Hand-over note after the visit to a contract hardening shop.

They harden gears and short shafts and want a pit-type electric furnace for gas nitriding in ammonia. Similar shops have asked too, so plan for 40 furnaces a year, at a middle price.

**Work.** Up to 500 kg per batch, in a round space at least 700 mm across. At least 1,050 mm of loading height, handled in layers, with single parts up to 350 mm tall. Nitriding runs at 500 to 580 °C, even to ±5 °C through the charge. Batches last 30 to 70 hours and follow one another all year. Heating to 550 °C may take 4 hours. Cooling to 150 °C may take 12, with no air reaching the parts.

**Place.** The pit is 3 m square and 1.5 m deep. Nothing may stand more than 3 m above the shop floor, open or shut. The furnace arrives on a lorry crane good for 5 t.

**Handling.** The overhead crane, hook at 5 m, is shared. It may load the work but must not be needed to open the furnace. One person opens it, pushing with no more than 200 N, and the whole mouth must then be free. If the power fails, nothing may sink. Heating parts must be replaceable on site.

**Safety.** The gas space must hold 2 kPa above the air without leaking. The body's side must stay below 60 °C in a 25 °C hall.

**Services.** 380 V three-phase, 50 Hz, 90 kW at most. Ammonia, nitrogen and a small water circuit (feed and return) arrive in four 1/2-inch threaded pipes. The main cooling water comes by 19 mm hose at 2 bar and drains into a 3/4-inch pipe.

**Maker.** A steel fabricator with a machine shop. There is no money for press tools or moulds beyond simple formers and patterns.

---

## What the numbers ask for

- **Heat.** The work weighs 500 kg, the baskets and their supports about 360 kg, and a gas-tight vessel about 440 kg. Warming 1,300 kg by 530 K takes 1,300 × 0.6 × 530 = 413 MJ. The lining takes perhaps 200 MJ more. At 40 kW that is 4.3 hours before any losses, so I choose about 75 kW.
- **Cooling.** A well-insulated wall loses about 3 kW. Removing 1,300 × 0.6 × 400 = 312 MJ that way takes more than a day, so the furnace needs forced cooling that never touches the work.
- **Lid.** With fan, insulation and pipework, the lid, its arm and its column come to about 840 kg, or 8.2 kN. Overhung from a column at the side, they give about 7 kN m.

## Choices that fix the layout

| Question | Chosen | Rejected, and why |
|---|---|---|
| Where to heat | Strip in air, outside a sealed retort | Strip in the ammonia: at some 860 °C it would crack the gas before it reached the work |
| How to open | Lift 420, then swing 90° | Hinge: the insulating plug hangs 252 below the flange with 12 of side clearance. Its far edge at first moves out 0.2 per mm of rise, and touches after about 70 |
| What lifts | Self-locking screw | Hydraulic ram: needs a pump and a lock valve to hold the lid, and puts oil near a burner |
| Lining | Ceramic fibre | Insulating brick: 2.3 m³ of wall weighs 1.8 t against 0.7 t, which takes the furnace past 5 t |

## A retort that hangs and grows

The retort is 1,100 across and 8 thick, in stainless 310. It hangs from the deck. Over 1,850 mm it grows about 20 when hot, and 64 is free beneath it.

Six brackets carry the grate. With the rated 600 kg of work, each takes 960 × 9.81 / 6 = 1.6 kN. With that load at the bracket's tip, the weakest section sees 1,600 × 133 / (12 × 58² / 6) = 32 MPa. At 650 °C creep governs: its limit must be worked out for brackets, grate and baskets before release.

Three baskets, 810 inside and 393 clear in height, stack in a guide cylinder. The lid's 400 mm impeller sends gas down the 92 mm space outside the cylinder and draws it up through the work. The fan motor sits in a gas-tight, water-cooled housing, with nitrogen fed in behind its shaft seal.

## Heat in, heat kept, heat out

Six heater rings make two zones of three, in star. Each ring is 26 m of 10 × 1 strip, 3.8 ohm: 219² / 3.8 = 12.6 kW, or 76 kW in all. The strip stands 95 from the retort at mid-panel.

The wall is 260 of fibre block and 20 of felt; the felt stops where a steel doubler lines the shell. With the hot face near 700 °C I estimate 240 W/m² at the shell, about 24 K above the hall. A 150 mm lining would give about 45 K and miss the 60 °C limit.

For cooling, a blower sends air through the heater space and out of five capped elbows. I estimate 750 m³/h. Warmed by 100 K, that carries off 25 kW.

## Closing the mouth

A 12 mm silicone cord lies in a groove 9.5 deep, so it is squeezed 21%. Water cools the flange beneath it. Sixteen swing bolts with handwheels close the lid. A rim force of 150 N gives 6.75 N m and about 2 kN per bolt, 32 kN together. The relief valve opens at 5 kPa, which lifts the lid with 6.4 kN. Squeezing the cord and the rope seal takes force too, which must be added from their makers' figures before the clamps' design is released.

## Carrying 7 kN m beside a thin shell

The column is 140 outside and 96 inside: 7,000,000 / 210,000 = 33 MPa at the upper guide. Even tripled at the cable hole just below, that is under a third of S355's yield. Two bronze-bushed guides 660 apart each take 10.6 kN. An upright mast and a 16 mm doubler spread this load, because the shell is only 5 thick.

Bush friction adds about 2.5 kN, so the lift needs 10.7 kN. The 0.75 kW motor gives 5.1 × 15 × 0.82 = 63 N m at the Tr40×7 screw, which makes 19 kN. The screw's 3.5° lead angle is well below its friction angle, and the motor has a brake as well. A full lift takes 39 s.

A guide rod in an eye prevents swinging until the lid is fully up. Raised, the lid's lowest point, the tip of its thermocouple, passes 36 above the seal.

## Pieces and how they are made

At 40 a year, nearly everything is cut from plate, tube or bar and welded. No metal part needs a press tool; how the ceramic hooks and bushings are shaped is to be agreed with their maker.

| Pieces | Material | Process, and what it asks |
|---|---|---|
| Floor, deck, mast, arm plates | S235 | Profile-cut; flat outlines |
| Shell, base ring, doublers | S235 | Cut and rolled; one seam or an open arc |
| Retort wall, baskets, guide | 310 | Cut, rolled, welded |
| Retort head, lid dome | 310; 304 | Spun on formers; rounded corners |
| Retort and lid flanges | 304 | Turned and stress-relieved; the seal faces are machined after welding |
| Column, pedestal, guide seats | S355 | Turned; the seats are bored in line after welding |
| Bushes, lift nut | Bronze | Turned |
| Handwheels, impeller | 304; 310 | Cast from patterns; 640 wheels a year pay for one |
| Wall blocks | Fibre board | Routed wedges, threaded on rods |
| Heater strip | FeCrAl | Bent in waves, hung on ceramic hooks |

Bought parts include motors, worm gearbox, blower, valves, bearings, seals, sensors, pipe fittings and eye bolts. No copper alloy touches the ammonia.

## Order of building

1. Weld the base, shell, guides and terminal box; bore the guides; paint.
2. Stack the lining, hang the heaters and bolt on the deck.
3. Lower in the finished retort; add clamps, seals, guide cylinder and baskets.
4. Slide in the lift unit and lower the column through its guides.
5. Set the lid on the retort, bolt the arm to the column, and level the lid on its four hangers.
6. Add stacks, blower, doors and wiring.

## Check against the request

| Target | Verdict |
|---|---|
| 700 across, 1,050 loading height, parts 350 tall | Met: 810, 3 × 393 = 1,179, and 393 |
| 500 kg | Rated 600 kg; not shown until the creep of what carries it is worked out |
| 500–580 °C, ±5 °C | Rated 650 °C; evenness to be tested |
| Continuous 30–70 hour batches | Life to be tested |
| 550 °C in 4 h | About 2.2 h before losses; to be tested |
| 150 °C in 12 h, no air on the work | Cooling air stays outside the retort. Nitrogen must replace the shrinking gas, through the ammonia's pipe, from a gas panel that isn't in the model yet; time to be tested |
| Pit 3 m square | Met: 2.41 × 2.43 m below floor level |
| 3 m above floor | Met: 2.49 m with the lid raised |
| 5 t | Estimated at 4 to 4.5 t; to be weighed |
| Opens without the crane, mouth free | Met: the nearest part of the swung lid is 855 from the axis; the mouth's radius is 542 |
| 200 N push | Estimated at 88 N mid-handle, 104 N at its inner end; to be tested |
| Nothing sinks without power | Met: self-locking screw and spring brake |
| Heaters replaceable on site | Met if the shop's crane carries up to 840 kg, still to be asked of the buyer, once the lid and arm are unbolted and craned away: the retort then lifts out, its flange rising to 2.7 m under the 5 m hook |
| Holds 2 kPa | To be tested on every furnace |
| Side below 60 °C | Shell estimated at about 50 °C, to be tested; missed at the five air outlets, which run hotter during cooling and have no guard. Before release each must get one that itself stays below 60 °C and leaves the cap free to lift. Still to be worked out are the air's highest temperature, early in cooling, and the room at the outlet by the terminal box: its elbow passes 2 from the box, and its flange 23 from the water hose's tail |
| 90 kW | Met: 78.7 kW |
| Site pipes | Met: four 1/2-inch sockets, a 19 mm hose tail and a 3/4-inch union |
| Middle price | Not costed; to be done for 40 a year before release |

The trade-offs are mine. A heater repair means taking off the lid and arm and then the retort, because the swung lid's rim overhangs the retort's water outlet pipe. Sixteen wheels are slow to close by hand. The seal depends on running water, so a flow switch and a thermostat stop the heating, and the cord needs a look before every batch. Stored heat still reaches the cord if the water fails: how hot it gets is to be worked out, and a reserve supply asked of the buyer if that is too hot. The guides, screw and clamp threads need grease monthly. Ducting costs the blower about a third of its rated 1,100 m³/h.

design.py (build123d, millimetres) builds the pieces and their assembly, and ends with product, the parts list, where each made piece names the folder of its shop programs. Its other words: bodies: what moves as one, the first standing still; joins: how the copies of a body hold; joints: a tree, each at 0 in the pose drawn; stops: copies that meet at the end of a range; couples: gears, screws, belts and cables; followers: pushed along until they touch; order: each copy with the way it comes from, and how far; show: about six seconds of the product at work; carries: the load of its use; yearly: how many are made in a year; spec: the ratings, loads, sizes and flows of such a product; drives: what moves each axis; tools: tool points with their payload; unit: two parts of one bought reducer or screw; harnesses: wires and cables with their ends, holds and runs, cut to length. Part 1 of 8:

FILE: design.py
"""Pit-type gas nitriding furnace: work zone 800 x 1200, 75 kW in two zones, 600 kg of work, lid on a lift-and-swing column."""
from math import cos, degrees, radians, sqrt, tan

from build123d import *


# Angles run round the furnace's axis from +x; names that end in _Z are heights above the pit's floor.

# ---- Standard sizes
HEXAGON = {4: (7, 2.8, 3.2), 6: (10, 4, 5.2), 8: (13, 5.3, 6.8), 10: (16, 6.4, 8.4), 12: (18, 7.5, 10.8), 16: (24, 10, 14.8), 20: (30, 12.5, 18)}  # ISO 4017, ISO 4032: across flats, head, nut
COUNTERBORE = {8: 15, 10: 18}  # DIN 974
CAP_HEAD = {4: (7, 3), 6: (10, 5), 8: (13, 6), 10: (16, 8), 12: (18, 10)}  # ISO 4762: head, socket
BUTTON_HEAD = {4: 7.6, 6: 10.5, 8: 14}  # ISO 7380
WASHER = {8: (8.4, 16, 1.6), 16: (17, 30, 3)}  # ISO 7089
TOOTHED_WASHER = {6: (6.4, 11, 0.7), 8: (8.4, 15, 0.8), 10: (10.5, 18, 0.9)}  # DIN 6797 A
LOCK_WASHER = {8: (8.4, 13, 0.8), 10: (10.5, 16, 1)}  # ribbed, form S, pressed flat
CONICAL_WASHER = (13, 29, 3)  # DIN 6796 12, pressed flat
CLEAR = {4: 4.5, 6: 6.6, 8: 9, 10: 11, 12: 13.5, 16: 17.5, 20: 22}  # ISO 273, medium
PITCH = {4: 0.7, 6: 1, 8: 1.25, 10: 1.5, 12: 1.75, 16: 2, 20: 2.5}
G12 = dict(d=21.3, wall=2.6, thread=20.96, core=19, pitch=1.814, deep=13, reach=28, body=27, flats=24)  # ISO 7-1: taper R1/2 in Rp1/2 of EN 10241 fittings, sealed with PTFE paste; drawn at the gauge diameter
G34 = dict(d=26.9, wall=2.6, thread=26.44, pitch=1.814, deep=15, reach=33, body=33, flats=30)  # ISO 7-1: R3/4 in Rp3/4
EYE_D, EYE_T, EYE_BOLT = 32, 17, 16  # DIN 444 M16
PIN_D, PIN_HOLE, PIN_HEAD_D, PIN_HEAD_T = 16, 16.2, 25, 4.5  # ISO 2341
CLIP_GROOVE, CLIP_D, CLIP_T = 12, 23, 1.3  # DIN 6799
TAIL_HEX, TAIL_BARB, RUN_OUT, HOSE_D = 8, 30, 2, 16
ANGLE_TAIL_REACH, ANGLE_TAIL_DROP = 35, 20
FITTING_H, FITTING_SOCKET, FITTING_STUB, FERRULE_D = 22, 10, 8, 19
WELD_BEVEL = 5  # for a seam that is dressed flush

# ---- Base, shell and deck
SHELL_R, SHELL_T, DECK_Z = 950, 5, 2200
SHELL_SEAM_ANGLE = 100
BASE_R, BASE_H, BASE_T = 948, 60, 10
BEAM_WALL, BEAM_PITCH, CROSS_BEAM_SPAN = 4, 320, 800
BEAM_Y, SIDE_BEAM_Y, CROSS_BEAM_L = BEAM_PITCH / 2, 1.5 * BEAM_PITCH, BEAM_PITCH - BASE_H
FLOOR_R, FLOOR_T = 955, 8
FLOOR_Z = BASE_H + FLOOR_T
INSIDE_R = SHELL_R - SHELL_T
DECK_T, DECK_HOLE_R, DECK_BOLT_R = 12, 560, 925
NECK_R, NECK_T, NECK_H = 575, 8, 80
SHELL_H = DECK_Z - DECK_T - FLOOR_Z
RIM_H, RIM_T = 60, 6
STIFFENER_W, STIFFENER_T = 50, 20
LUG_T, LUG_H, LUG_EYE, LUG_EYE_R, LUG_HOLE, LUG_TOE, LUG_Z = 16, 130, 42, 33, 22, 25, 2065
LUG_ANGLES = (45, 135, 225, 315)
DOUBLER_T, DOUBLER_H, DOUBLER_Z, DOUBLER_SLOT = 12, 160, 2025, (100, 24)
MAST_DOUBLER_T, MAST_DOUBLER_H, MAST_DOUBLER_Z, MAST_DOUBLER_SLOT_ZS = 16, 885, 1300, (1400, 1620, 1940, 2100)

# ---- Cooling air
OUTLETS, OUTLET_START, OUTLET_Z = 5, 201, 1915
OUTLET_ANGLES = [OUTLET_START + k * 360 / OUTLETS for k in range(OUTLETS)]
ELBOW_D, ELBOW_WALL, ELBOW_R, ELBOW_SET = 88.9, 3.2, 114, INSIDE_R  # EN 10253 DN80, type 3D
CAP_D, CAP_T, CAP_SPIGOT, CAP_TAB_W, CAP_TAB_H, CAP_LIFT = 150, 6, 6, 55, 28, 40
INLET_ANGLE, DUCT_D, DUCT_WALL, DUCT_L, DUCT_FLANGE_T = 84, 114.3, 3.6, 160, 8
AIR_FLANGE, AIR_BOLTS, DAMPER_L = (166, 160), (141, 135), 40
ACTUATOR_H, ACTUATOR_W, ACTUATOR_SPAN, ACTUATOR_NECK = 60, 70, (-30, 130), 4  # on the damper
BLOWER_H, BLOWER_R, BLOWER_B, BLOWER_MOUTH, BLOWER_RISE, BLOWER_REACH = 195, 160, 110, 110, 102, 170
BLOWER_FEET, BLOWER_FEET_Y, BLOWER_MOTOR_Y = (140, 132), 183, 75
STOOL_W, STOOL_L, STOOL_T = 200, 180, 5
INLET_Z = BASE_H + BLOWER_H + BLOWER_RISE
DAMPER_R = INSIDE_R + DUCT_L
BLOWER_AXIS_R = DAMPER_R + DAMPER_L + BLOWER_REACH

# ---- Terminal box
BOX_ANGLE, BOX_W, BOX_R, BOX_Z, BOX_H, BOX_T = 192, 210, 1127, 70, 1830, 3
DOOR_H, DOOR_DEEP, DOOR_T, DOOR_GAP, DOOR_OPEN, DOOR_AJAR = 913, 20, 1.5, 4, 90, 6
LATCH_SPAN, LATCH_L, LATCH_W, LATCH_RISE, LATCH_OPEN, LATCH_AJAR = 490, 38, 10, 6, 70, 14
HINGE_D, HINGE_L, HINGE_PIN, HINGE_OFF = 12, 30, 6, 7
AIR_SLOT, AIR_SLOTS, AIR_SLOT_PITCH, AIR_SLOT_R, AIR_SLOT_ZS = (80, 5), 4, 15, 1010, (150, 1857)
BOX_TIE_H, BOX_TIE_T = 40, 5
DOOR_SEAL_T, DOOR_SEAL_SQUEEZE, DOOR_SEAL_W, DRIP_HOOD = 3, 1.2, 8, (96, 66, 15)

# ---- Lining and heaters
SECTORS, HOT_R, TIE_R, TIE_D = 10, 665, 850, 10
SECTOR = 360 / SECTORS
SECTOR_ANGLES = [BOX_ANGLE + k * SECTOR for k in range(SECTORS)]
FLOOR_BOARD_H, HEARTH_H, FOOT_COURSE_H, COURSE_H, COURSES, TOP_COURSE_H = 100, 115, 260, 240, 6, 140
FELT_T, FELT_ARC, FELT_WINDOW = 20, 34.7, 40  # between shell and blocks, from stiffener to stiffener
COLD_R = INSIDE_R - FELT_T
REBATE_R, REBATE_V, REBATE_CORNER = 846, 258, 10.5  # clears the stiffener at each joint
JOINT_GAP = 10  # between blocks, for a blanket of twice that thickness
ROD_BEAD_D, ROD_BEAD_H = 30, 10  # clears the weld at a lining rod's foot
HEARTH_Z = FLOOR_Z + FLOOR_BOARD_H
COURSE_ZS = [HEARTH_Z + FOOT_COURSE_H + k * COURSE_H for k in range(COURSES)]
TOP_COURSE_Z = COURSE_ZS[-1] + COURSE_H
COLLAR_Z = TOP_COURSE_Z + TOP_COURSE_H
COLLAR_H, COLLAR_R, COLLAR_STEP_R = DECK_Z - DECK_T - COLLAR_Z, DECK_HOLE_R + 2, NECK_R + 2 * NECK_T  # the retort's radius grows 6 at 650 C
INLET_HOLE, OUTLET_HOLE, PROBE_HOLE, TIE_L = 115, 90, 12, SHELL_H - 40
STRIP_W, STRIP_T, WAVE_H, WAVE_PITCH, HEATER_R, HEATER_RISE = 10, 1, 200, 32, 650, 20  # 26 m a ring: 3.8 ohm, 12.5 kW at 220 V
PANEL_LEGS, PANEL_HALF, END_LEGS, END_HALF = 12, 216, 4, 88
HOOK_D, HOOK_IN, HOOK_OUT, HOOK_HEAD_D, HOOK_HEAD_T, HOOK_CEMENT = 14, 110, 22, 40, 5, 0.2
HOOK_VS = [(k - (PANEL_LEGS - 2) / 2) * WAVE_PITCH for k in range(0, PANEL_LEGS, 2)]  # one under each crest: the hot strip creeps above 2 MPa
END_HOOK_VS = [*HOOK_VS[:END_LEGS // 2], *HOOK_VS[-END_LEGS // 2:]]
HOOK_RISE = HEATER_RISE + WAVE_H - (STRIP_T + HOOK_D - HOOK_CEMENT) / 2
LEAD_D, LEAD_L, LEAD_THREAD, LEAD_V, LEAD_RISE = 12, 370, 60, 45, HEATER_RISE + STRIP_T / 2
BUSHING_D, BUSHING_HOLE, BUSHING_L, BUSHING_HEAD_D, BUSHING_HEAD_L = 24, 24.5, 280, 36, 10
BAR_W, BAR_T, TAB_L = 25, 4, 40
CLEAT_L, CLEAT_W, CLEAT_T, CLEAT_GROOVE, CLEAT_BAR_W = 130, 40, 12, (18.2, 4), 25
CLEAT_BAR_T, CLEAT_BAR_ZS = BUSHING_HEAD_L + LEAD_D / 2 - CLEAT_GROOVE[1], (-CLEAT_W / 2, COURSE_ZS[-1] - COURSE_ZS[0] + CLEAT_W / 2)
CLEAT_R = SHELL_R + CLEAT_BAR_T + CLEAT_T
BAR_R = CLEAT_R + HEXAGON[LEAD_D][2]
PROBE_D, PROBE_L, PROBE_BOSS_D, PROBE_BOSS_PILOT, PROBE_BOSS_L, PROBE_HEAD_D = 8, 345, 34, 28, 24, 42
LIMIT_PROBE_ANGLE, LIMIT_PROBE_Z = 220, 1980
ZONE_SECTOR, ZONE_COURSES, ZONE_RISE, ZONE_TURN = 8, (1, 4), 120, 5.5
PROBES = [(LIMIT_PROBE_ANGLE, LIMIT_PROBE_Z), *[(SECTOR_ANGLES[ZONE_SECTOR] + ZONE_TURN, COURSE_ZS[k] + ZONE_RISE) for k in ZONE_COURSES]]

# ---- Retort and what stands in it
RETORT_R, RETORT_T, SEAM_Z, CROWN_R, KNUCKLE_R, SKIRT_H = 550, 8, 580, 1100, 110, 20  # DIN 28011 head
NECK_GAP = NECK_R - RETORT_R
HEAD_HOLE = 40  # centres the blank while it is spun
FLANGE_R, FLANGE_T, FLANGE_Z = 690, 28, 2305
SEAT_RING_R, SEAT_RING_T, JACKET_T = 742, 8, 6
JACKET_Z = DECK_Z + SEAT_RING_T
JACKET_H = FLANGE_Z - FLANGE_T - JACKET_Z
DOWEL_D, DOWEL_H, DOWEL_TIP, DOWEL_PILOT, DOWEL_PLAY, DOWEL_R, DOWEL_ANGLES = 24, 50, 6, 16, 0.6, 716, (22.5, 157.5)
OVERFLOW_BEND, OVERFLOW_POCKET_D, OVERFLOW_POCKET_H = 29, 50, 12  # EN 10253 DN20
THERMOSTAT_ANGLE, THERMOSTAT_D, THERMOSTAT_L, THERMOSTAT_STEM = 112.5, 22, 40, 50
SEAL_R, SEAL_CORD, SEAL_GROOVE_W, SEAL_GROOVE_H = 630, 12, 15, 9.5
ROPE_R, ROPE_W, ROPE_GROOVE_H = 580, 12, 10.5
BRACKETS, BRACKET_L, BRACKET_H, BRACKET_T, GRATE_Z = 6, 200, 70, 12, 655
HORN_H, HORN_TIP, GRATE_PLAY = 80, 15, 5
GRATE_R, GRATE_T, GRATE_HOLE, GRATE_PITCH = 470, 20, 100, 125
GUIDE_R, GUIDE_T, GUIDE_H = 450, 3, 1250
BASKETS, BASKET_R, BASKET_T, BASKET_H, BASKET_FLOOR_T = 3, 409, 4, 405, 12
BASKET_RIM_H, BASKET_RIM_T, BASKET_PLAY, BASKET_LUGS, BASKET_LUG_W, BASKET_LUG_RISE = 40, 10, 3, 4, 16, 24
BASKET_RIM_R = BASKET_R + BASKET_RIM_T
BASKET_HOLE, BASKET_PITCH, SLING_HOLE, SLING_DROP = 60, 80, 40, 75

# ---- Clamps and guide pin
CLAMPS, CLAMP_R, CLAMP_BOLT_L, CLAMP_SLACK, SLOT_W = 16, 712, 140, 6, 18
CLAMP_ANGLES = [(k + 0.5) * 360 / CLAMPS for k in range(CLAMPS)]
WHEEL_D, WHEEL_RIM, WHEEL_DISH, WHEEL_HUB_D, WHEEL_HUB_L, SPOKE_D = 90, 11, 39, 30, 28, 7
CLAMP_Z = DECK_Z + WHEEL_D / 2
CLEVIS_T, CLEVIS_W, CLEVIS_H = 10, 45, 95
GUIDE_PIN_X, GUIDE_PIN_D, GUIDE_PIN_TIP, GUIDE_PIN_H, GUIDE_PIN_STUD, GUIDE_PIN_Z, GUIDE_PIN_COLLAR = 790, 24, 15, 142, 55, 2300, (34, 6)
GUIDE_PIN_THREAD, EAR_W, EAR_T, EAR_Z = 20, 56, 16, 2310

# ---- Lid
LID_R, LID_T = 730, 25
DOME_R, DOME_H, DOME_T, DOME_KNUCKLE = 650, 52, 8, 50
LID_Z = FLANGE_Z + LID_T
TOP_Z = LID_Z + DOME_H
PLUG_R, PLUG_T, PLUG_FLOOR_T, PLUG_LAYERS, PLUG_LAYER_T = 530, 3, 4, 6, 50
FAN_SEAT_D, FAN_SEAT_T, SHAFT_TUBE_D, SHAFT_TUBE_WALL = 340, 25, 60.3, 2.9
RIB_T, RIB_H, RIB_ROOT_R, RIB_SNIPE, RIB_GROOVE = 10, 40, 60, 8, (20, 25)
BREATHER_D, BREATHER_AT = 6, (0, 250)  # lets air and damp out of the welded plug as it heats
BELLOWS_D, BELLOWS_CUFF, BELLOWS_WALL, BELLOWS_WAVES, BELLOWS_PITCH, BELLOWS_ROOM, BELLOWS_LAYERS = 46, (36, 12), 1, 10, 10, 60, 3
PLUG_BOARD_R = PLUG_R - PLUG_T - 0.5
PLUG_Z = TOP_Z - FAN_SEAT_T - PLUG_LAYERS * PLUG_LAYER_T - PLUG_FLOOR_T
DIVIDER_T, LID_DIVIDER_ANGLE, JACKET_DIVIDER_ANGLE = 4, 217, 214
BAFFLE_R, BAFFLE_EYE_R, BAFFLE_T, BAFFLE_Z, POST_D, POST_R, POST_THREAD_L = 460, 130, 3, 1937, 20, 340, 22
POST_ANGLES = (30, 120, 210, 300)
STACK_YS, LID_PROBE_AT, GAS_AT = (-420, 420), (483, 103), (-290, 300)
LID_PROBE_L = 500
LID_PROBE_GRIP, LID_PROBE_TOP, LID_PROBE_POT = 38, 52, 14
PORTS = [*[(0, y) for y in STACK_YS], LID_PROBE_AT]
PORT_Z, PORT_FLANGE_D, PORT_FLANGE_T, PORT_BOLT_R, GASKET_T, PORT_HOLE = 2422, 60, 6, 22.5, 2, 21.5
HANGER_X, HANGER_Y, HANGER_W, HANGER_T, HANGER_H, HANGER_BEVEL, HANGER_PIN_H, HANGER_BOLT_L = 300, 175, 55, 40, 88, 10, 70, 200
HANGER_SLOT_H = HANGER_PIN_H - EYE_D / 2 - 1
HANGERS = [(i * HANGER_X, j * HANGER_Y) for i in (-1, 1) for j in (-1, 1)]
LID_SWITCH_ANGLE, LID_SWITCH_R, LID_SWITCH_Z, LID_SWITCH_PRESS, LID_SWITCH_POST = 135, 772, 2335, 2.5, (44, 12)  # it trips at 2
STRIKER_T, STRIKER_RISE, STRIKER_ARM, STRIKER_R = 20, 40, 16, 800

# ---- Fan
STAND_FLANGE_D, STAND_FLANGE_T, STAND_NECK_D, STAND_H, STAND_BOLT_R, STAND_BOLTS = 330, 12, 180, 90, 145, 8
FAN_WAY_D = STAND_FLANGE_D + 20  # the arm is cut away so far, for the fan unit to be hoisted out
MOTOR_D, MOTOR_H, MOTOR_END_T, MOTOR_SCREW_R, MOTOR_SCREWS = 230, 228, 14, 102, 6
MOTOR_Z = TOP_Z + STAND_H
HOUSING_D, MOTOR_FLANGE_T, SLEEVE_T, SLEEVE_RISE = 170, 25, 3, 20
MOTOR_PORTS = ((235, 2515), (180, 2655))  # water in, water out
WATER_RING_T, WATER_RING_PITCH, WATER_RING_GAP, WATER_RING_ANGLES = 3, 45, 30, (55, 210, 0)
STATOR_D, STATOR_BORE, STATOR_L, STATOR_RISE, WINDING_D, WINDING_L, MOTOR_BORE, AIR_GAP = 155, 98, 105, 58, 145, 40, 150, 0.4  # frame 100 cores
STATOR_ENTRY = STATOR_D + 2
LOWER_BEARING, UPPER_BEARING, SHAFT_SEAL = (40, 80, 18), (30, 62, 16), (40, 62, 7)  # 6208, 6206, DIN 3760
SEAL_CASE_FIT, SEAL_LIP = 0.1, (3, 1)
WEAR_SLEEVE_BORE, WEAR_SLEEVE_SEAT, WEAR_SLEEVE_L, SHAFT_LAND_L = 39.4, 39.45, 16, 40
PURGE_ANGLE, PURGE_RISE, PURGE_BORE = 135, 34, 6
LOWER_BEARING_Z, UPPER_BEARING_Z = 2420, 2684
SHAFT_COLLAR_D, ROTOR_BORE, ROTOR_SEAT, SHAFT_THREAD, SHAFT_THREAD_L, HUB_PULL = 48, 38, 38.05, 20, 42, 4
SHAFT_NECK_D, SHAFT_NECK_L, SHAFT_TAPER, BEARING_FIT = 39, 330, 4, 0.01
STAND_PILOT, STAND_BORE, SPIGOT_L, STAND_THREAD_L, MOTOR_THREAD_L = 90, 44, 4, 17, 15
PRELOAD_BORE, PRELOAD_T, PRELOAD_H = 51, 0.5, 2.5  # wave washer on the upper bearing, as fitted
EYE_BOSS_D, EYE_BOSS_TOP, EYE_THREAD_L = 36, 34, 18  # for a DIN 580 M10 eye bolt, to lift the motor off
SEAT_ORING, MOTOR_ORING = (120, 5), (180, 3)
IMPELLER_D, IMPELLER_H, IMPELLER_T, BLADES, HUB_D, HUB_L, HUB_BORE, IMPELLER_Z = 400, 85, 6, 8, 64, 50, 32, 2035
BLADE_FILLET, HUB_WASHER_D, HUB_WASHER_T = 2.5, 60, 10
FAN_KEY = (10, 8, 36, 5)  # DIN 6885: width, height, length, depth in the shaft
FAN_KEY_AT = (HUB_PULL - HUB_L) / 2

# ---- Pipework
STACK_Z = PORT_Z + GASKET_T
COOLER_D, COOLER_WALL, COOLER_Z, COOLER_L, COOLER_FOOT, COOLER_CONE, COOLER_PORT_Z = 42.4, 2, 2486, 307, 6, 18, 2765
COOLER_STRIP_W, COOLER_STRIP_T, COOLER_STRIP_GAP = 8, 2, 25
LOWER_TEE_Z, VALVE_Z, UPPER_TEE_Z, BYPASS_X = 2880, 3005, 3185, 100
MAKE_UP = G12["reach"] - G12["deep"]  # from a fitting's centre to the end of its pipe
NIPPLE_L, STACK_PIPE_L = BYPASS_X - 2 * MAKE_UP, LOWER_TEE_Z - MAKE_UP - STACK_Z
VALVE_PIPE_L, VENT_PIPE_L = VALVE_Z - LOWER_TEE_Z - 2 * MAKE_UP, UPPER_TEE_Z - VALVE_Z - 2 * MAKE_UP
SOLENOID_L, SOLENOID_Z = 100, LOWER_TEE_Z + MAKE_UP + NIPPLE_L - G12["deep"]
TRANSMITTER_Z, GAUGE_Z, SAMPLE_Z = (LOWER_TEE_Z - VENT_PIPE_L - 2 * MAKE_UP - k * BYPASS_X for k in range(3))  # down the branch behind the rear stack
GAUGE_D, GAUGE_DEEP, GAUGE_NECK, TRANSMITTER_D, TRANSMITTER_L = 100, 50, 14, 27, 70  # EN 837-3 case
SOCKET_L, HALF_SOCKET_L = 36, 25
BURNER_D, BURNER_H, BURNER_WALL, BURNER_JET, BURNER_AIR, BURNER_AIR_RISE = 48, 70, 3, 12, 8, 44
CHECK_VALVE_D, CHECK_VALVE_L, ARRESTER_D, ARRESTER_L = 38, 50, 48, 60
PROBE_TEE_Z = UPPER_TEE_Z + VALVE_PIPE_L + 2 * MAKE_UP
RELIEF_TEE_Z = PROBE_TEE_Z + CHECK_VALVE_L + 2 * G12["reach"]
BURNER_Z = RELIEF_TEE_Z + G12["reach"] + ARRESTER_L
RELIEF_RISE, RELIEF_REACH, RELIEF_TUBE_D, RELIEF_BEND, RELIEF_RISER_Y = 40, 34, 15, 45, -290
FLAME_PROBE_TIP, FLAME_PROBE_L = 17, 70
IGNITER_THREAD, IGNITER_THREAD_L, IGNITER_TIP, IGNITER_L, IGNITER_RISE = (10, 1), 6, 24, 90, 58
HYDROGEN_D, HYDROGEN_L = 50, 105
WATER_TUBE_D, VENT_TUBE_D, TUBE_WALL, TUBE_BEND, VENT_BEND = 8, 10, 1, 24, 40
RISERS, RISER_Z, CROSS_RUN = ((-488, -326), (-440, -370)), 2460, 250
FEED_XS, FEED_OFF, FEED_Z, CLIP_XS = (-385, 40), 44, 2422, (-273, -66)
CLIP_FOOT = (25, 2)
FEED_RUN = FEED_XS[1] - FEED_XS[0]
RISER_L, CROSS_L, FEED_L = RISER_Z - MAKE_UP - TOP_Z + DOME_T, CROSS_RUN - 2 * MAKE_UP, FEED_RUN - 2 * MAKE_UP
GAS_Z, GAS_RUN, GAS_BEND = 2475, 200, 65
WATER_Z, WATER_BEND, WATER_OUT_ANGLE, WATER_OUT_END, WATER_IN_ANGLE, WATER_IN_END = 2250, 60, 225, (-815, -545), 202.5, (-985, -272)
DROP_L, UNION_L = 125, 58

# ---- Column and lift
COLUMN_X, COLUMN_D, COLUMN_Z = -1170, 140, 950
COLUMN_BORE, COLUMN_SOCKET, COLUMN_THREAD_L = 96, 100, 26
STROKE, SWING = 420, 90
SEAT_D, SEAT_H, SEAT_ZS = 180, 120, (1450, 2110)
SEAT_LEDGE, BUSH_D, BUSH_L, WIPER_H, GREASE_GROOVE, GREASE_HOLE, NIPPLE_THREAD = 6, 155, 105, 9, (8, 1.5), 5, 8
CHEEK_Y, CHEEK_T, CHEEK_DROP, CHEEK_WAIST, CHEEK_BEVEL, CHEEK_PEAK = 40, 12, 180, 140, 30, 195
ROD_REACH, ROD_D, ROD_L = 250, 32, 530
ROD_FLATS, ROD_NECK, ROD_SEAT, ROD_FIT, ROD_PIN = 20, (3, 52), 30, 0.05, (8, 60)
GUIDE_EYE_D, GUIDE_EYE_BORE, GUIDE_EYE_H, GUIDE_EYE_Z, GUIDE_EYE_GATE = 60, 32.4, 40, 1375, 25
GUIDE_EYE_FLOAT, GUIDE_EYE_MOUTH = 4, 4
STAY_D, STAY_SLOPE, STAY_LAP = 32, 19, 12
STAY_SPAN, STAY_RISE = ROD_REACH - (GUIDE_EYE_D + SEAT_D) / 2, SEAT_ZS[0] - GUIDE_EYE_Z - GUIDE_EYE_H / 2
FOOT_T = 25
FOOT_HUB_D, FOOT_HUB_H, FOOT_RECESS, FOOT_SCREW_RISE, FOOT_BUSH = 130, 60, 16, 30, (70, 75, 50)
CARRIER_Z = 740
SWING_BEARING, SCREW_BEARING = (70, 95, 18, 9.525, 24, 1), (30, 52, 16, 8.731, 13, 0.6)  # 51114, 51206: bore, outside, height, ball, balls, corner
SWING_SEAT_Z = COLUMN_Z - FOOT_T + FOOT_RECESS
KEEPER_WASHER, KEEPER_CLIP, KEEPER_PLAY = (70.2, 90, 3.5), (67, 80, 2.5, 2.65), 2  # DIN 988; DIN 471: groove, outside, thickness, groove's width
KEEPER_Z = COLUMN_Z + FOOT_HUB_H + KEEPER_WASHER[2] + KEEPER_PLAY
CARRIER_H, CARRIER_TOP = SWING_SEAT_Z - SWING_BEARING[2] - CARRIER_Z, KEEPER_Z + 10.5 - CARRIER_Z
CARRIER_BORE, CARRIER_GREASE_RISE, CARRIER_THREAD_L = 44, 90, 20
SCREW_D, SCREW_LEAD, SCREW_THREAD_Z, SCREW_TOP_Z, SCREW_COLLAR_D, SCREW_COLLAR_H = 40, 7, 680, 1290, 50, 12  # ISO 2904 Tr40x7
NUT_D, NUT_L, NUT_FLANGE_D, NUT_FLANGE_T, NUT_SCREW_R = 70, 80, 120, 20, 48
FORK_Z, FORK_T, FORK_W, FORK_REACH, FORK_SLOT = 800, 25, 80, 205, 28
MAST_W, MAST_T, MAST_TAPER, MAST_THREAD_L, STOP_BLOCK = 100, 25, 80, 14, (40, 20, 30)
FLAG_ANGLE, FLAG_R, FLAG_LEAD, SENSOR_GAP = 20, 112, 0.5, 2
ABSORBER_ANGLE, ABSORBER_R, ABSORBER_Z, ABSORBER_BRACKET_V, ABSORBER_BRACKET_H = 135, 130, 906, 30, 32
ABSORBER_D, ABSORBER_L, ABSORBER_ROD, ABSORBER_NOSE, ABSORBER_STROKE, ABSORBER_PRESS = 20, 80, 6, (16, 8), 20, 18
SENSOR_L, SENSOR_W, SENSOR_H, SENSOR_HOLES, SENSOR_SHELF, SENSOR_SET = 50, 25, 10, (28, 15), (45, 60, 5), 12
SENSOR_Z = COLUMN_Z + STROKE - (FOOT_T + SENSOR_H) / 2
SWITCH_X, SWITCH_FREE, SWITCH_PRESS, SWITCH_TRAVEL, SWITCH_HOLES, SWITCH_DEEP, SWITCH_AXIS = -985, 21, 4, 6, 20, 30, 12.5  # EN 50047
SWITCH_ZS = (FORK_Z - SWITCH_FREE + SWITCH_PRESS, FORK_Z + FORK_T + STROKE + SWITCH_FREE - SWITCH_PRESS)
SWING_STOP_Z, SWING_STOP_W, SWING_STOP_T = 1440, 60, 20
BUFFER_D, BUFFER_H, BUFFER_STUD_L, BUFFER_PLATE_T = 50, 30, 10, 12
BUFFER_X = ROD_D / 2 + BUFFER_H
SHELF_Z, SHELF_T, SHELF_RIB_H, SHELF_FACING = 173, 25, 220, 3
GUARD_D, GUARD_T, GUARD_H, GUARD_ARC, GUARD_SCREW_ANGLES, GUARD_THREAD_L = 200, 2, 535, 179, (-55, 55), 13
SKIRT_D, SKIRT_T, SKIRT_L, SKIRT_THREAD_L, SKIRT_ANGLES, SKIRT_SEAM_ANGLE = NUT_FLANGE_D + 4.4, 2, STROKE + 50, 13, (0, 90, 180, 270), 45
PEDESTAL_D, PEDESTAL_BORE, PEDESTAL_RECESS, PEDESTAL_FLANGE_T, PEDESTAL_BOLTS = 110, 32, 7, 20, (70, 150)
PEDESTAL_TOP_Z = SHELF_Z + SHELF_T - SHELF_FACING + PEDESTAL_FLANGE_T
GEAR_Z, GEAR_CENTRES, GEAR_SIDE, GEAR_HUB, GEAR_BORE, GEAR_SPIGOT, GEAR_PCD, GEAR_FLANGE, GEAR_RATIO = 95, 50, 43.5, 92, 25, 70, 85, 80, 15  # worm box 050
IEC_D, IEC_L, IEC_FLANGE, IEC_PCD, IEC_SPIGOT, IEC_SHAFT, IEC_SHAFT_L = 156, 237, 120, 100, 80, 19, 40  # IEC 80 B14
IEC_FLANGE_T, IEC_BOX, IEC_BOX_TOP, BRAKE_MOTOR_L = 12, 98, 124, 300
GEAR_FLANGE_T, MOTOR_STUD_L, MOTOR_STUD_IN, END_WASHER_D, END_WASHER_T = 10, 30, 11, 36, 4
SCREW_FLOAT = 2  # the screw's play below and above the gearbox's hollow shaft
THRUST_COVER_T, THRUST_COVER_PLAY, THRUST_COVER_THREAD_L = 24, 0.5, 22
SCREW_KEY, MOTOR_KEY = (8, 7, 70, 4), (6, 6, 30, 3.5)  # DIN 6885
GEAR_SCREW_L, GEAR_SCREW_IN, END_THREAD_L, WORM_D, WORM_WHEEL_W, WORM_BEARING = 80, 10, 24, 28.6, 24, (42, 12, 32)

# ---- Arm
ARM_XS, ARM_Y, ARM_Z, ARM_H, ARM_FLANGE, ARM_WALL, ARM_END_T = (-1470, 500), 210, 2605, 130, 60, 6, 6
ARM_TOP_Z = ARM_Z + ARM_H
SIDE_Y, SIDE_T, SIDE_END_X, SIDE_BAND = 190, 10, -30, 60
HEAD_Z, HEAD_HALF, HEAD_CHAMFER, HEAD_COVE, HEAD_FLOOR_T, HEAD_PLATE_T, HEAD_SLEEVE_D = 2240, 175, (60, 55), 160, 12, 20, 170
WRAPPER_T, WRAPPER_IN, WRAPPER_ARC = 4, 8, 75
COLUMN_TOP_Z, COLUMN_BOLTS, COLUMN_BOLT_R = ARM_Z + ARM_WALL, 6, 60
TIE_X, TIE_W, TIE_T = -650, 100, 10
TOP_PLATE_X, TOP_PLATE_T = 130, 4
HOOD_XS, HOOD_W, HOOD_H, HOOD_T, HOOD_SCREW_IN, HOOD_SCREW_RISE, HOOD_TAB = (-1438, -150), 380, 56, 1.5, 30, 34, (30, 10, 46)
HANDLE_D, HANDLE_WALL, HANDLE_L, HANDLE_FLANGE_T, HANDLE_BOLTS = 33.7, 3.2, 595, 8, 90
PLATE_X, PLATE_W, PLATE_H, PLATE_T, PLATE_EDGE = 256, 144, 100, 1, 6
BULKHEAD_X, LINES, LINE_PITCH = -1430, 4, 60  # water out, water in, process gas, nitrogen for the fan's seal
BULKHEAD_XS = [BULKHEAD_X + k * LINE_PITCH for k in range(LINES)]
TRANSMITTER_ENTRY = (-200, 95)  # along and up the rear beam

# ---- Two posts behind the furnace, each on a stiffener: one for the buttons, one for water and gas
STATION_ANGLE, SERVICE_ANGLE, SERVICE_KNEE, SERVICE_AT = 102, 138, 250, (BULKHEAD_X + LINES * LINE_PITCH, 820)
REAR_POST_D, REAR_POST_WALL, REAR_POST_BEND, REAR_POST_R, REAR_POST_ZS = 48.3, 3.2, 150, 1400, (2010, 2540)
POST_FOOT_W, POST_FOOT_T, POST_FOOT_H = 60, 10, 240
SERVICE_Z, SERVICE_PLATE_H, POST_PLATE_T, FLOW_SWITCH_L, FLOW_SWITCH_H = 2490, 80, 6, 70, 45
STATION_Z, STATION_BOX, STATION_SCREWS, STATION_FLOOR, STATION_ROOM, STATION_PLATE = 2600, (136, 74, 54), (118, 54), 4, 36, (150, (-140, 45))
BUTTON_D, BUTTON_H, BUTTON_PITCH, BUTTON_TRAVEL, BEZEL_D, BEZEL_H, MUSHROOM_D = 22, 12, 36, 4, 29, 10, 40
PIT_STOP_AT, PIT_STOP_COLLAR, PIT_STOP_RISE, PIT_STOP_DEEP = (45, 66), 60, 6, 40  # in the junction box's wall, facing the lift

# ---- Electrics
JUNCTION_ANGLE, JUNCTION_R, JUNCTION_Z, JUNCTION_W, JUNCTION_DEEP, JUNCTION_T = 152, 990, 1630, 300, 110, 1.5
JUNCTION_BOLTS, COVER_SCREWS, SADDLE_W, SADDLE_L, SADDLE_T = (130, 200), (280, 280), 200, 240, 8
WAYS, WAY_PITCH, WAY_W, WAY_H, WAY_RISE, STRIP_SCREW_SPAN, GLAND_RISE = 60, 4.2, 48, 42, 26, 264, 40
GLAND = {16: (20, 25, 5), 20: (24, 28, 6), 32: (36, 38, 7), 40: (46, 45, 6)}  # EN 62444, pitch 1.5: across flats, height, locknut
GLAND_THREAD, BUNDLE_THREAD = 9, 32
MOTOR_CABLE, SIGNAL_CABLE, PROBE_CABLE, STACK_BUNDLE, DECK_BUNDLE, LID_BUNDLE = 8, 6.2, 4.6, 11, 12.5, 20
HEATER_WIRE, HEATER_PAIR, HEATER_BUNDLE = 7.6, 15.2, 18.2
BRIDGE_B, BRIDGE_T, BRIDGE_W, BRIDGE_H, BRIDGE_FOOT, BRIDGE_BEND = 15, 4, 80, 23, 35, 7
CABLE_RAIL_PLACES = ((152, 950), (156, 950), (131, 1050), (110, 750))  # angle and height on the shell
CABLE_RAIL_L, CABLE_RAIL_W, CABLE_RAIL_T, TIE_SLOT, TIE_SLOT_RISE, TIE_SLOT_XS = 500, 25, 3, (20, 6), 17, (-200, 0, 200)
DECK_BRIDGE_ANGLES, DECK_BRIDGE_R, ARM_BRIDGE_XS = (205, 180, 157.5, 135, 112.5), 885, (200, -240, -600, -960)
BOX_BRIDGE_R, BOX_BRIDGE_ZS, POST_BRIDGE_RS, POST_BRIDGE_Z = 1045, (785, 1232, 1472), (1160, 1070), 2250
SPOT_FACE = {32: 44}  # under a gland on a round wall
CABLE_EXIT_ANGLE, CABLE_EXIT_Z, FEEDTHROUGH_RISE, FAN_LEAD_R, FAN_LEAD_HOLE, FAN_LEAD_FLOOR = 120, 1630, 41, 57, 25, 22
FEEDTHROUGH_D, FEEDTHROUGH_L, FEEDTHROUGH_FLANGE, FEEDTHROUGH_SINK, FEEDTHROUGH_SCREW_R, FEEDTHROUGH_SOCKET, FEEDTHROUGH_PINS = 28, 10, (48, 5), 5, 19, (17, 20), 9
FEED_ZS, FEED_R, EARTH_ZS = (540, 1740), 985, (470, 1670)
INTERLOCK_ZS, INTERLOCK_V, INTERLOCK_GLAND_R, INTERLOCK_PLATE = (600, 1790), 76, 1040, (56, 44, 12)
TONGUE, TONGUE_FOOT, TONGUE_SLOT, DOOR_SWITCH_TOP = (9, 2.5, 15), (24, 14, 2), (13, 4), 14
STUD_L, STUD_COLLAR, DOOR_STUD_V, DOOR_STUD_DROP, SIDE_STUD_R, SIDE_STUD_DROP = 14, (16, 2), -60, 170, 1090, 370
RETORT_STUD_ANGLE, RETORT_STUD_RS, ARM_STUD_Y = 90, (718, 860), -130
GROMMET_D, GROMMET_WALL, GROMMET_X = 32, 3, -1007  # where the terminal box's cables pass through the mast
GROMMET_ZS = [*FEED_ZS, *[z + SWITCH_DEEP / 2 for z in INTERLOCK_ZS]]
INTERLOCK_R = BOX_R + DOOR_DEEP - DOOR_T - SWITCH_FREE + SWITCH_PRESS

UP, DOWN, EAST, WEST, BACK, FRONT = (0, 0, 1), (0, 0, -1), (1, 0, 0), (-1, 0, 0), (0, 1, 0), (0, -1, 0)
STANDING = (Align.CENTER, Align.CENTER, Align.MIN)
OUTWARD = Rot(0, 90, 0)


# ---- Places
def polar(angle, r=0, z=0, v=0):
    """At radius r and height z, v to the side, with x pointing outward."""
    return Rot(0, 0, angle) * Pos(r, v, z)


def aim(at, way, across=None):
    """At a point, with z along way and x along across."""
    return Location(Plane(at, x_dir=across, z_dir=way))


def circle_of(count, r, z=0, start=0):
    return [polar(start + k * 360 / count, r, z) for k in range(count)]


def corners(size, z=0):
    return [Pos(i * size[0] / 2, j * size[1] / 2, z) for i in (-1, 1) for j in (-1, 1)]


def leg(r, v):
    """How far a circle of radius r reaches at v from its middle."""
    return sqrt(r * r - v * v)


# ---- Features, used inside BuildPart
def boss(d, z0, z1, *places, mode=Mode.ADD):
    with Locations(*[place * Pos(0, 0, z0) for place in places or [Location()]]):
        Cylinder(d / 2, z1 - z0, align=STANDING, mode=mode)


def bore(d, z0, z1, *places):
    boss(d, z0, z1, *places, mode=Mode.SUBTRACT)


def pad(xs, ys, zs, mode=Mode.ADD):
    with Locations((xs[0], ys[0], zs[0])):
        Box(xs[1] - xs[0], ys[1] - ys[0], zs[1] - zs[0], align=Align.MIN, mode=mode)


def pocket(xs, ys, zs):
    pad(xs, ys, zs, Mode.SUBTRACT)


def about(width, middle=0):
    return middle - width / 2, middle + width / 2


def hexagon(flats, z0, z1, mode=Mode.ADD):
    with BuildSketch(Plane.XY.offset(z0)) as outline:
        RegularPolygon(flats / 2, 6, major_radius=False)
    extrude(outline.sketch, z1 - z0, mode=mode)


def turn(*points, mode=Mode.ADD):
    """Revolves a half section of (radius, z) points about z."""
    with BuildSketch(Plane.XZ) as half:
        Polygon(*points, align=None)
    revolve(half.sketch, Axis.Z, mode=mode)


def groove(rs, zs):
    turn((rs[0], zs[0]), (rs[1], zs[0]), (rs[1], zs[1]), (rs[0], zs[1]), mode=Mode.SUBTRACT)


def lead_in(size, *rims):
    """Chamfers round edges about z, each given as (diameter, height)."""
    rounds = edges().filter_by(GeomType.CIRCLE)
    chamfer([edge for edge in rounds for d, z in rims if abs(2 * edge.radius - d) + (edge.arc_center - Vector(0, 0, z)).length < 0.005], size)


def oring_groove(size, z):
    """Radii and heights of a face groove that squeezes the ring by a quarter; pressure from within keeps the ring on its outer wall."""
    outer = size[0] / 2 + size[1]
    return (outer - 1.4 * size[1], outer), about(1.5 * size[1], z)


def keyseat(key, shaft_d, z):
    with BuildSketch(Plane.YZ.offset(shaft_d / 2 - key[3])) as seat:
        with Locations((0, z)):
            SlotOverall(key[2], key[0], rotation=90)
    extrude(seat.sketch, key[1], mode=Mode.SUBTRACT)


def keyway(key, shaft_d, zs):
    pocket((0, shaft_d / 2 + key[1] - key[3] + 0.3), about(key[0]), zs)


# ---- Families of pieces
def ring(outside, inside, height):
    with BuildPart() as part:
        with BuildSketch():
            Circle(outside / 2)
            Circle(inside / 2, mode=Mode.SUBTRACT)
        extrude(amount=height)
    return part.part


def hoop(r, wall, height):
    return ring(2 * r, 2 * (r - wall), height)


def web(thickness, *points):
    """An upright plate in the plane y = 0, from (x, z) points."""
    with BuildPart() as part:
        with BuildSketch(Plane.XZ):
            Polygon(*points, align=None)
        extrude(amount=thickness / 2, both=True)
    return part.part


def folded_section(plane, width, height, t):
    with BuildSketch(plane) as section:
        for inset, mode in ((0, Mode.ADD), (t, Mode.SUBTRACT)):
            RectangleRounded(width - 2 * inset, 2 * (height - inset), 2.5 * t - inset, mode=mode)
        Rectangle(width, height, align=(Align.CENTER, Align.MAX), mode=Mode.SUBTRACT)
    return section.sketch


def pan(length, width, height, t):
    """Sheet with four edges folded down to z = 0, open at the corners."""
    with BuildPart() as part:
        extrude(folded_section(Plane.YZ, width, height, t), length / 2 - 3 * t, both=True)
        extrude(folded_section(Plane.XZ, length, height, t), width / 2 - 3 * t, both=True)
    return part.part


def grid_plate(r, t, hole, pitch, within):
    steps = range(-int(within / pitch), int(within / pitch) + 1)
    cells = [(i * pitch, j * pitch) for i in steps for j in steps if (abs(i) * pitch + hole / 2) ** 2 + (abs(j) * pitch + hole / 2) ** 2 < within ** 2]
    with BuildPart() as part:
        with BuildSketch():
            Circle(r)
            with Locations(*cells):
                RectangleRounded(hole, hole, t / 2, mode=Mode.SUBTRACT)
        extrude(amount=t)
    return part.part


def bent_tube(d, wall, radius, *points):
    with BuildPart() as part:
        with BuildLine() as path:
            FilletPolyline(*points, radius=radius)
        with BuildSketch(Plane(points[0], z_dir=Vector(points[1]) - Vector(points[0]))):
            Circle(d / 2)
            Circle(d / 2 - wall, mode=Mode.SUBTRACT)
        sweep(path=path.wire())
    return part.part


def threaded(tube, size, *ends):
    """Cuts the pipe thread on each end; an end's z points into the pipe."""
    chips = ring(size["d"] + 2, size["thread"], size["deep"] + RUN_OUT)
    with BuildPart() as part:
        add(tube)
        with Locations(*ends):
            add(chips, mode=Mode.SUBTRACT)
    return part.part


def pipe(size, length, both=True):
    ends = [aim((0, 0, length), DOWN), Location()]
    return threaded(hoop(size["d"] / 2, size["wall"], length), size, *ends[:1 + both])


# ---- Standard parts
def make_bolt(d, length):
    flats, head, _ = HEXAGON[d]
    with BuildPart() as part:
        hexagon(flats, 0, head)
        turn((0, 0), (flats, 0), (flats, head - 0.29 * flats), (0.48 * flats, head), (0, head), mode=Mode.INTERSECT)
        boss(d, -length, 0)
    return part.part


def make_stud(d, length):
    with BuildPart() as part:
        boss(d, -length, 0)
    return part.part


def make_cap_screw(d, length):
    head, socket = CAP_HEAD[d]
    with BuildPart() as part:
        boss(head, 0, d)
        boss(d, -length, 0)
        hexagon(socket, 0.45 * d, d, Mode.SUBTRACT)
    return part.part


def make_button_screw(d, length):
    with BuildPart() as part:
        boss(BUTTON_HEAD[d], 0, 0.55 * d)
        fillet(part.edges().sort_by(Axis.Z)[-1], 0.4 * d)
        boss(d, -length, 0)
        hexagon(0.625 * d, 0.2 * d, d, Mode.SUBTRACT)
    return part.part


def make_toothed_washer(d):
    """Its teeth bite through the paint."""
    inside, outside, t = TOOTHED_WASHER[d]
    with BuildPart() as part:
        with BuildSketch():
            Circle(outside / 2)
            Circle(inside / 2, mode=Mode.SUBTRACT)
            with PolarLocations(outside / 2, 8):
                Rectangle((outside - inside) / 2, d / 4, mode=Mode.SUBTRACT)
        extrude(amount=t)
    return part.part


def make_conical_washer():
    inside, outside, t = CONICAL_WASHER
    return ring(outside, inside, t)


def make_lock_washer(d):
    inside, outside, t = LOCK_WASHER[d]
    return ring(outside, inside, t)


def make_earth_stud():
    with BuildPart() as part:
        boss(STUD_COLLAR[0], -STUD_COLLAR[1], 0)
        boss(8, 0, STUD_L)
    return part.part


def make_nut(d, thin=False):
    flats, _, height = HEXAGON[d]
    with BuildPart() as part:
        hexagon(flats, 0, d / 2 if thin else height)
        bore(d, 0, height)
    return part.part


def make_lock_nut(d):
    flats, _, height = HEXAGON[d]
    with BuildPart() as part:
        add(make_nut(d))
        turn((d / 2, height), (0.47 * flats, height), (0.4 * flats, height + 0.3 * d), (d / 2, height + 0.3 * d))
    return part.part


def make_washer(d):
    inside, outside, t = WASHER[d]
    return ring(outside, inside, t)


def make_eye_bolt(length):
    across = aim((0, 0, 0), BACK)
    with BuildPart() as part:
        boss(EYE_D, *about(EYE_T), across)
        boss(EYE_BOLT, 0, length)
        chamfer(part.edges().sort_by(Axis.Z)[-1], 1.5)
        bore(PIN_HOLE, *about(EYE_T), across)
    return part.part


def make_clevis_pin(grip):
    with BuildPart() as part:
        boss(PIN_HEAD_D, -PIN_HEAD_T, 0)
        boss(PIN_D, 0, grip + 6)
        chamfer(part.edges().sort_by(Axis.Z)[-1], 1)
        groove((CLIP_GROOVE / 2, PIN_D), (grip, grip + CLIP_T + 0.05))
    return part.part


def make_pin_clip():
    with BuildPart() as part:
        boss(CLIP_D, 0, CLIP_T)
        bore(CLIP_GROOVE, 0, CLIP_T)
        pocket((0, CLIP_D), about(0.87 * CLIP_GROOVE), (0, CLIP_T))
    return part.part


def make_key(key):
    with BuildPart() as part:
        with BuildSketch(Plane.YZ):
            SlotOverall(key[2], key[0], rotation=90)
        extrude(amount=key[1])
    return part.part


def make_oring(size):
    with BuildPart() as part:
        Torus(sum(size) / 2, size[1] / 2)
    return part.part


def bearing_race(size, play):
    """The inner ring's lands and its raceway, as (radius, z) points."""
    land, row = (size[0] / 2 + share * (size[1] - size[0]) + play for share in (0.16, 0.13))
    low, high = about(0.4 * size[2] - 2 * play, size[2] / 2)
    return (land, 0), (land, low), (row, low), (row, high), (land, high), (land, size[2])


def make_bearing_inner(size):
    with BuildPart() as part:
        turn((size[0] / 2, 0), *bearing_race(size, 0), (size[0] / 2, size[2]))
    return part.part


def make_bearing_outer(size):
    with BuildPart() as part:
        turn((size[1] / 2, size[2]), *reversed(bearing_race(size, 0.05)), (size[1] / 2, 0))
    return part.part


def thrust_washer(size, inside, outside):
    """Its back lies on z = 0, its groove faces up."""
    d, od, tall, ball, _, corner = size
    with BuildPart() as part:
        boss(outside, 0, (tall - 0.55 * ball) / 2)
        bore(inside, 0, tall)
        fillet(part.edges().filter_by(GeomType.CIRCLE).group_by(Axis.Z)[0], corner)
        with Locations((0, 0, tall / 2 + 0.02 * (ball - 1))):
            Torus((d + od) / 4, 0.52 * ball, mode=Mode.SUBTRACT)
    return part.part


def make_thrust_shaft_washer(size):
    return thrust_washer(size, size[0], size[1] - 0.2)


def make_thrust_balls(size):
    d, od, tall, ball, count, _ = size
    with BuildPart() as part:
        boss((d + od) / 2 + 1.16 * ball, *about(0.35 * ball))  # the cage
        bore((d + od) / 2 - 1.16 * ball, *about(tall))
        with Locations(*circle_of(count, (d + od) / 4)):
            Sphere(ball / 2)
    return part.part


def make_thrust_housing_washer(size):
    return thrust_washer(size, size[0] + 2, size[1])


def fitting_ends(size, *ways):
    """A beaded, tapped end along each way from the fitting's centre."""
    ends = [aim((0, 0, 0), way) for way in ways]
    boss(size["body"] + 3, size["reach"] - 6, size["reach"], *ends)
    bore(size["thread"], size["reach"] - size["deep"], size["reach"], *ends)


def make_elbow(size):
    inside = size["d"] - 2 * size["wall"]
    bend = bent_tube(size["body"], (size["body"] - inside) / 2, size["body"] / 2 + 1, (size["reach"], 0, 0), (0, 0, 0), (0, 0, size["reach"]))
    with BuildPart() as part:
        add(bend)
        fitting_ends(size, EAST, UP)
    return part.part


def make_tee(size):
    with BuildPart() as part:
        boss(size["body"], *about(2 * size["reach"]))
        boss(size["body"] - 1, 0, size["reach"], OUTWARD)
        fitting_ends(size, EAST, UP, DOWN)
        bore(size["d"] - 2 * size["wall"], *about(2 * size["reach"]))
        bore(size["d"] - 3 * size["wall"], 0, size["reach"], OUTWARD)
    return part.part


def make_socket(length):
    return ring(G12["body"], G12["thread"], length)


def make_union(size):
    with BuildPart() as part:
        boss(size["body"], 0, UNION_L)
        for zs in ((0, 12), (UNION_L - 12, UNION_L)):
            hexagon(size["body"] + 2, *zs)
        hexagon(size["body"] + 10, *about(18, UNION_L / 2))
        bore(size["d"] - 2 * size["wall"], 0, UNION_L)
        bore(size["thread"], 0, size["deep"], Location(), aim((0, 0, UNION_L), DOWN))
    return part.part


def make_hose_tail(size, hose):
    with BuildPart() as part:
        boss(size["thread"], -size["deep"], 0)
        hexagon(size["flats"], 0, TAIL_HEX)
        boss(hose, TAIL_HEX, TAIL_HEX + TAIL_BARB)
        bore(hose - 3, -size["deep"], TAIL_HEX + TAIL_BARB)
    return part.part


def make_hose_end():
    with BuildPart() as part:
        add(make_hose_tail(G12, 10))
        add(Pos(0, 0, TAIL_HEX + 3) * ring(FERRULE_D, 10, TAIL_BARB - 3))
    return part.part


ANGLE_TAIL_END = aim((ANGLE_TAIL_DROP - TAIL_HEX, 0, ANGLE_TAIL_REACH), EAST)

def make_angle_tail():
    bend = bent_tube(14, 3.5, 12, (0, 0, 0), (0, 0, ANGLE_TAIL_REACH), (ANGLE_TAIL_DROP + TAIL_BARB, 0, ANGLE_TAIL_REACH))
    with BuildPart() as part:
        boss(G12["thread"], -G12["deep"], 0)
        hexagon(G12["flats"], 0, TAIL_HEX)
        bore(7, -G12["deep"], TAIL_HEX)
        add(bend)
        boss(FERRULE_D, TAIL_HEX, TAIL_HEX + TAIL_BARB, ANGLE_TAIL_END)
        bore(7, TAIL_HEX, TAIL_HEX + TAIL_BARB, ANGLE_TAIL_END)
    return part.part


def make_sample_plug():
    with BuildPart() as part:
        boss(G12["thread"], -G12["deep"], 0)
        hexagon(G12["flats"], 0, TAIL_HEX)
    return part.part


def make_link_fitting():
    top = FITTING_STUB + FITTING_H
    with BuildPart() as part:
        boss(WATER_TUBE_D, 0, FITTING_STUB)
        hexagon(WATER_TUBE_D + 6, FITTING_STUB, top)
        hexagon(WATER_TUBE_D + 8, FITTING_STUB + TAIL_HEX, top)
        bore(WATER_TUBE_D - 2 * TUBE_WALL, 0, top)
        bore(WATER_TUBE_D, top - FITTING_SOCKET, top)
    return part.part


def make_tube_fitting(tube):
    with BuildPart() as part:
        boss(G12["thread"], -G12["deep"], 0)
        hexagon(G12["flats"], 0, TAIL_HEX)
        hexagon(tube + 8, TAIL_HEX, FITTING_H)
        bore(tube - 2 * TUBE_WALL, -G12["deep"], FITTING_H)
        bore(tube, FITTING_H - FITTING_SOCKET, FITTING_H)
    return part.part


# ---- Base, shell and deck
def make_base_ring():
    return hoop(BASE_R, BASE_T, BASE_H)


def square_tube(length):
    with BuildPart() as part:
        with BuildSketch(Plane.YZ):
            RectangleRounded(BASE_H, BASE_H, 2 * BEAM_WALL)
            RectangleRounded(BASE_H - 2 * BEAM_WALL, BASE_H - 2 * BEAM_WALL, BEAM_WALL, mode=Mode.SUBTRACT)
        extrude(amount=length / 2, both=True)
    return part.part


def beam_reach(y):
    """Where the inner and the outer side of a beam at y meet the base ring."""
    return [leg(BASE_R - BASE_T, side) for side in about(BASE_H, y)]


def mitred_beam(y):
    inner, outer = beam_reach(y)
    with BuildPart() as part:
        add(square_tube(2 * BASE_R))
        for end in (-1, 1):
            split(bisect_by=Plane((end * inner, -BASE_H / 2, 0), z_dir=(-end * BASE_H, outer - inner, 0)))
    return part.part


def make_base_beam():
    return mitred_beam(BEAM_Y)


def make_base_side_beam():
    return mitred_beam(SIDE_BEAM_Y)


def make_base_cross_beam():
    return square_tube(CROSS_BEAM_L)


def make_floor_plate():
    with BuildPart() as part:
        boss(2 * FLOOR_R, 0, FLOOR_T)
        bore(TIE_D + 0.2, 0, FLOOR_T, *circle_of(SECTORS, TIE_R, start=BOX_ANGLE))
    return part.part


SHELL_HOLES = [  # diameter, angle, height, offset to the side
    *[(ELBOW_D + 0.4, angle, OUTLET_Z, 0) for angle in OUTLET_ANGLES],
    (DUCT_D + 0.2, INLET_ANGLE, INLET_Z, 0),
    *[(PROBE_BOSS_PILOT + 0.2, angle, z, 0) for angle, z in PROBES],
    *[(BUSHING_D + 1, BOX_ANGLE, z + LEAD_RISE, v) for z in COURSE_ZS for v in (-LEAD_V, LEAD_V)]]


def make_shell():
    with BuildPart() as part:
        add(hoop(SHELL_R, SHELL_T, SHELL_H), rotation=(0, 0, SHELL_SEAM_ANGLE))
        for d, angle, z, v in SHELL_HOLES:
            bore(d, *about(6 * SHELL_T), polar(angle, INSIDE_R, z - FLOOR_Z, v) * OUTWARD)
    return part.part


def make_stiffener():
    with BuildPart() as part:
        pad((-STIFFENER_W, 0), about(STIFFENER_T), (0, SHELL_H))
        bore(10, SHELL_H - 25, SHELL_H, Pos(DECK_BOLT_R - leg(INSIDE_R, STIFFENER_T / 2), 0))
    return part.part


def make_rim_band():
    return hoop(SHELL_R + RIM_T, RIM_T, RIM_H)


def make_lifting_lug():
    eye = (LUG_EYE, LUG_H - LUG_EYE_R)
    with BuildPart() as part:
        with BuildSketch(Plane.XZ) as outline:
            Polygon((0, 0), (LUG_TOE, 0), (LUG_EYE + LUG_EYE_R, 0.6 * LUG_H), (LUG_EYE + LUG_EYE_R, LUG_H), (0, LUG_H), align=None)
            fillet(outline.vertices().group_by(Axis.X)[-1], LUG_EYE_R)
            with Locations(eye):
                Circle(LUG_HOLE / 2, mode=Mode.SUBTRACT)
        extrude(amount=LUG_T / 2, both=True)
        pocket((0, RIM_T), about(LUG_T), (DECK_Z - RIM_H - LUG_Z, LUG_H))
    return part.part


LUG_SECTORS = [round((angle - BOX_ANGLE) / SECTOR) % SECTORS for angle in LUG_ANGLES]
DOUBLER_ARC, MAST_DOUBLER_ARC = (SECTOR - degrees((STIFFENER_T + 0.2) / (INSIDE_R - t)) for t in (DOUBLER_T, MAST_DOUBLER_T))
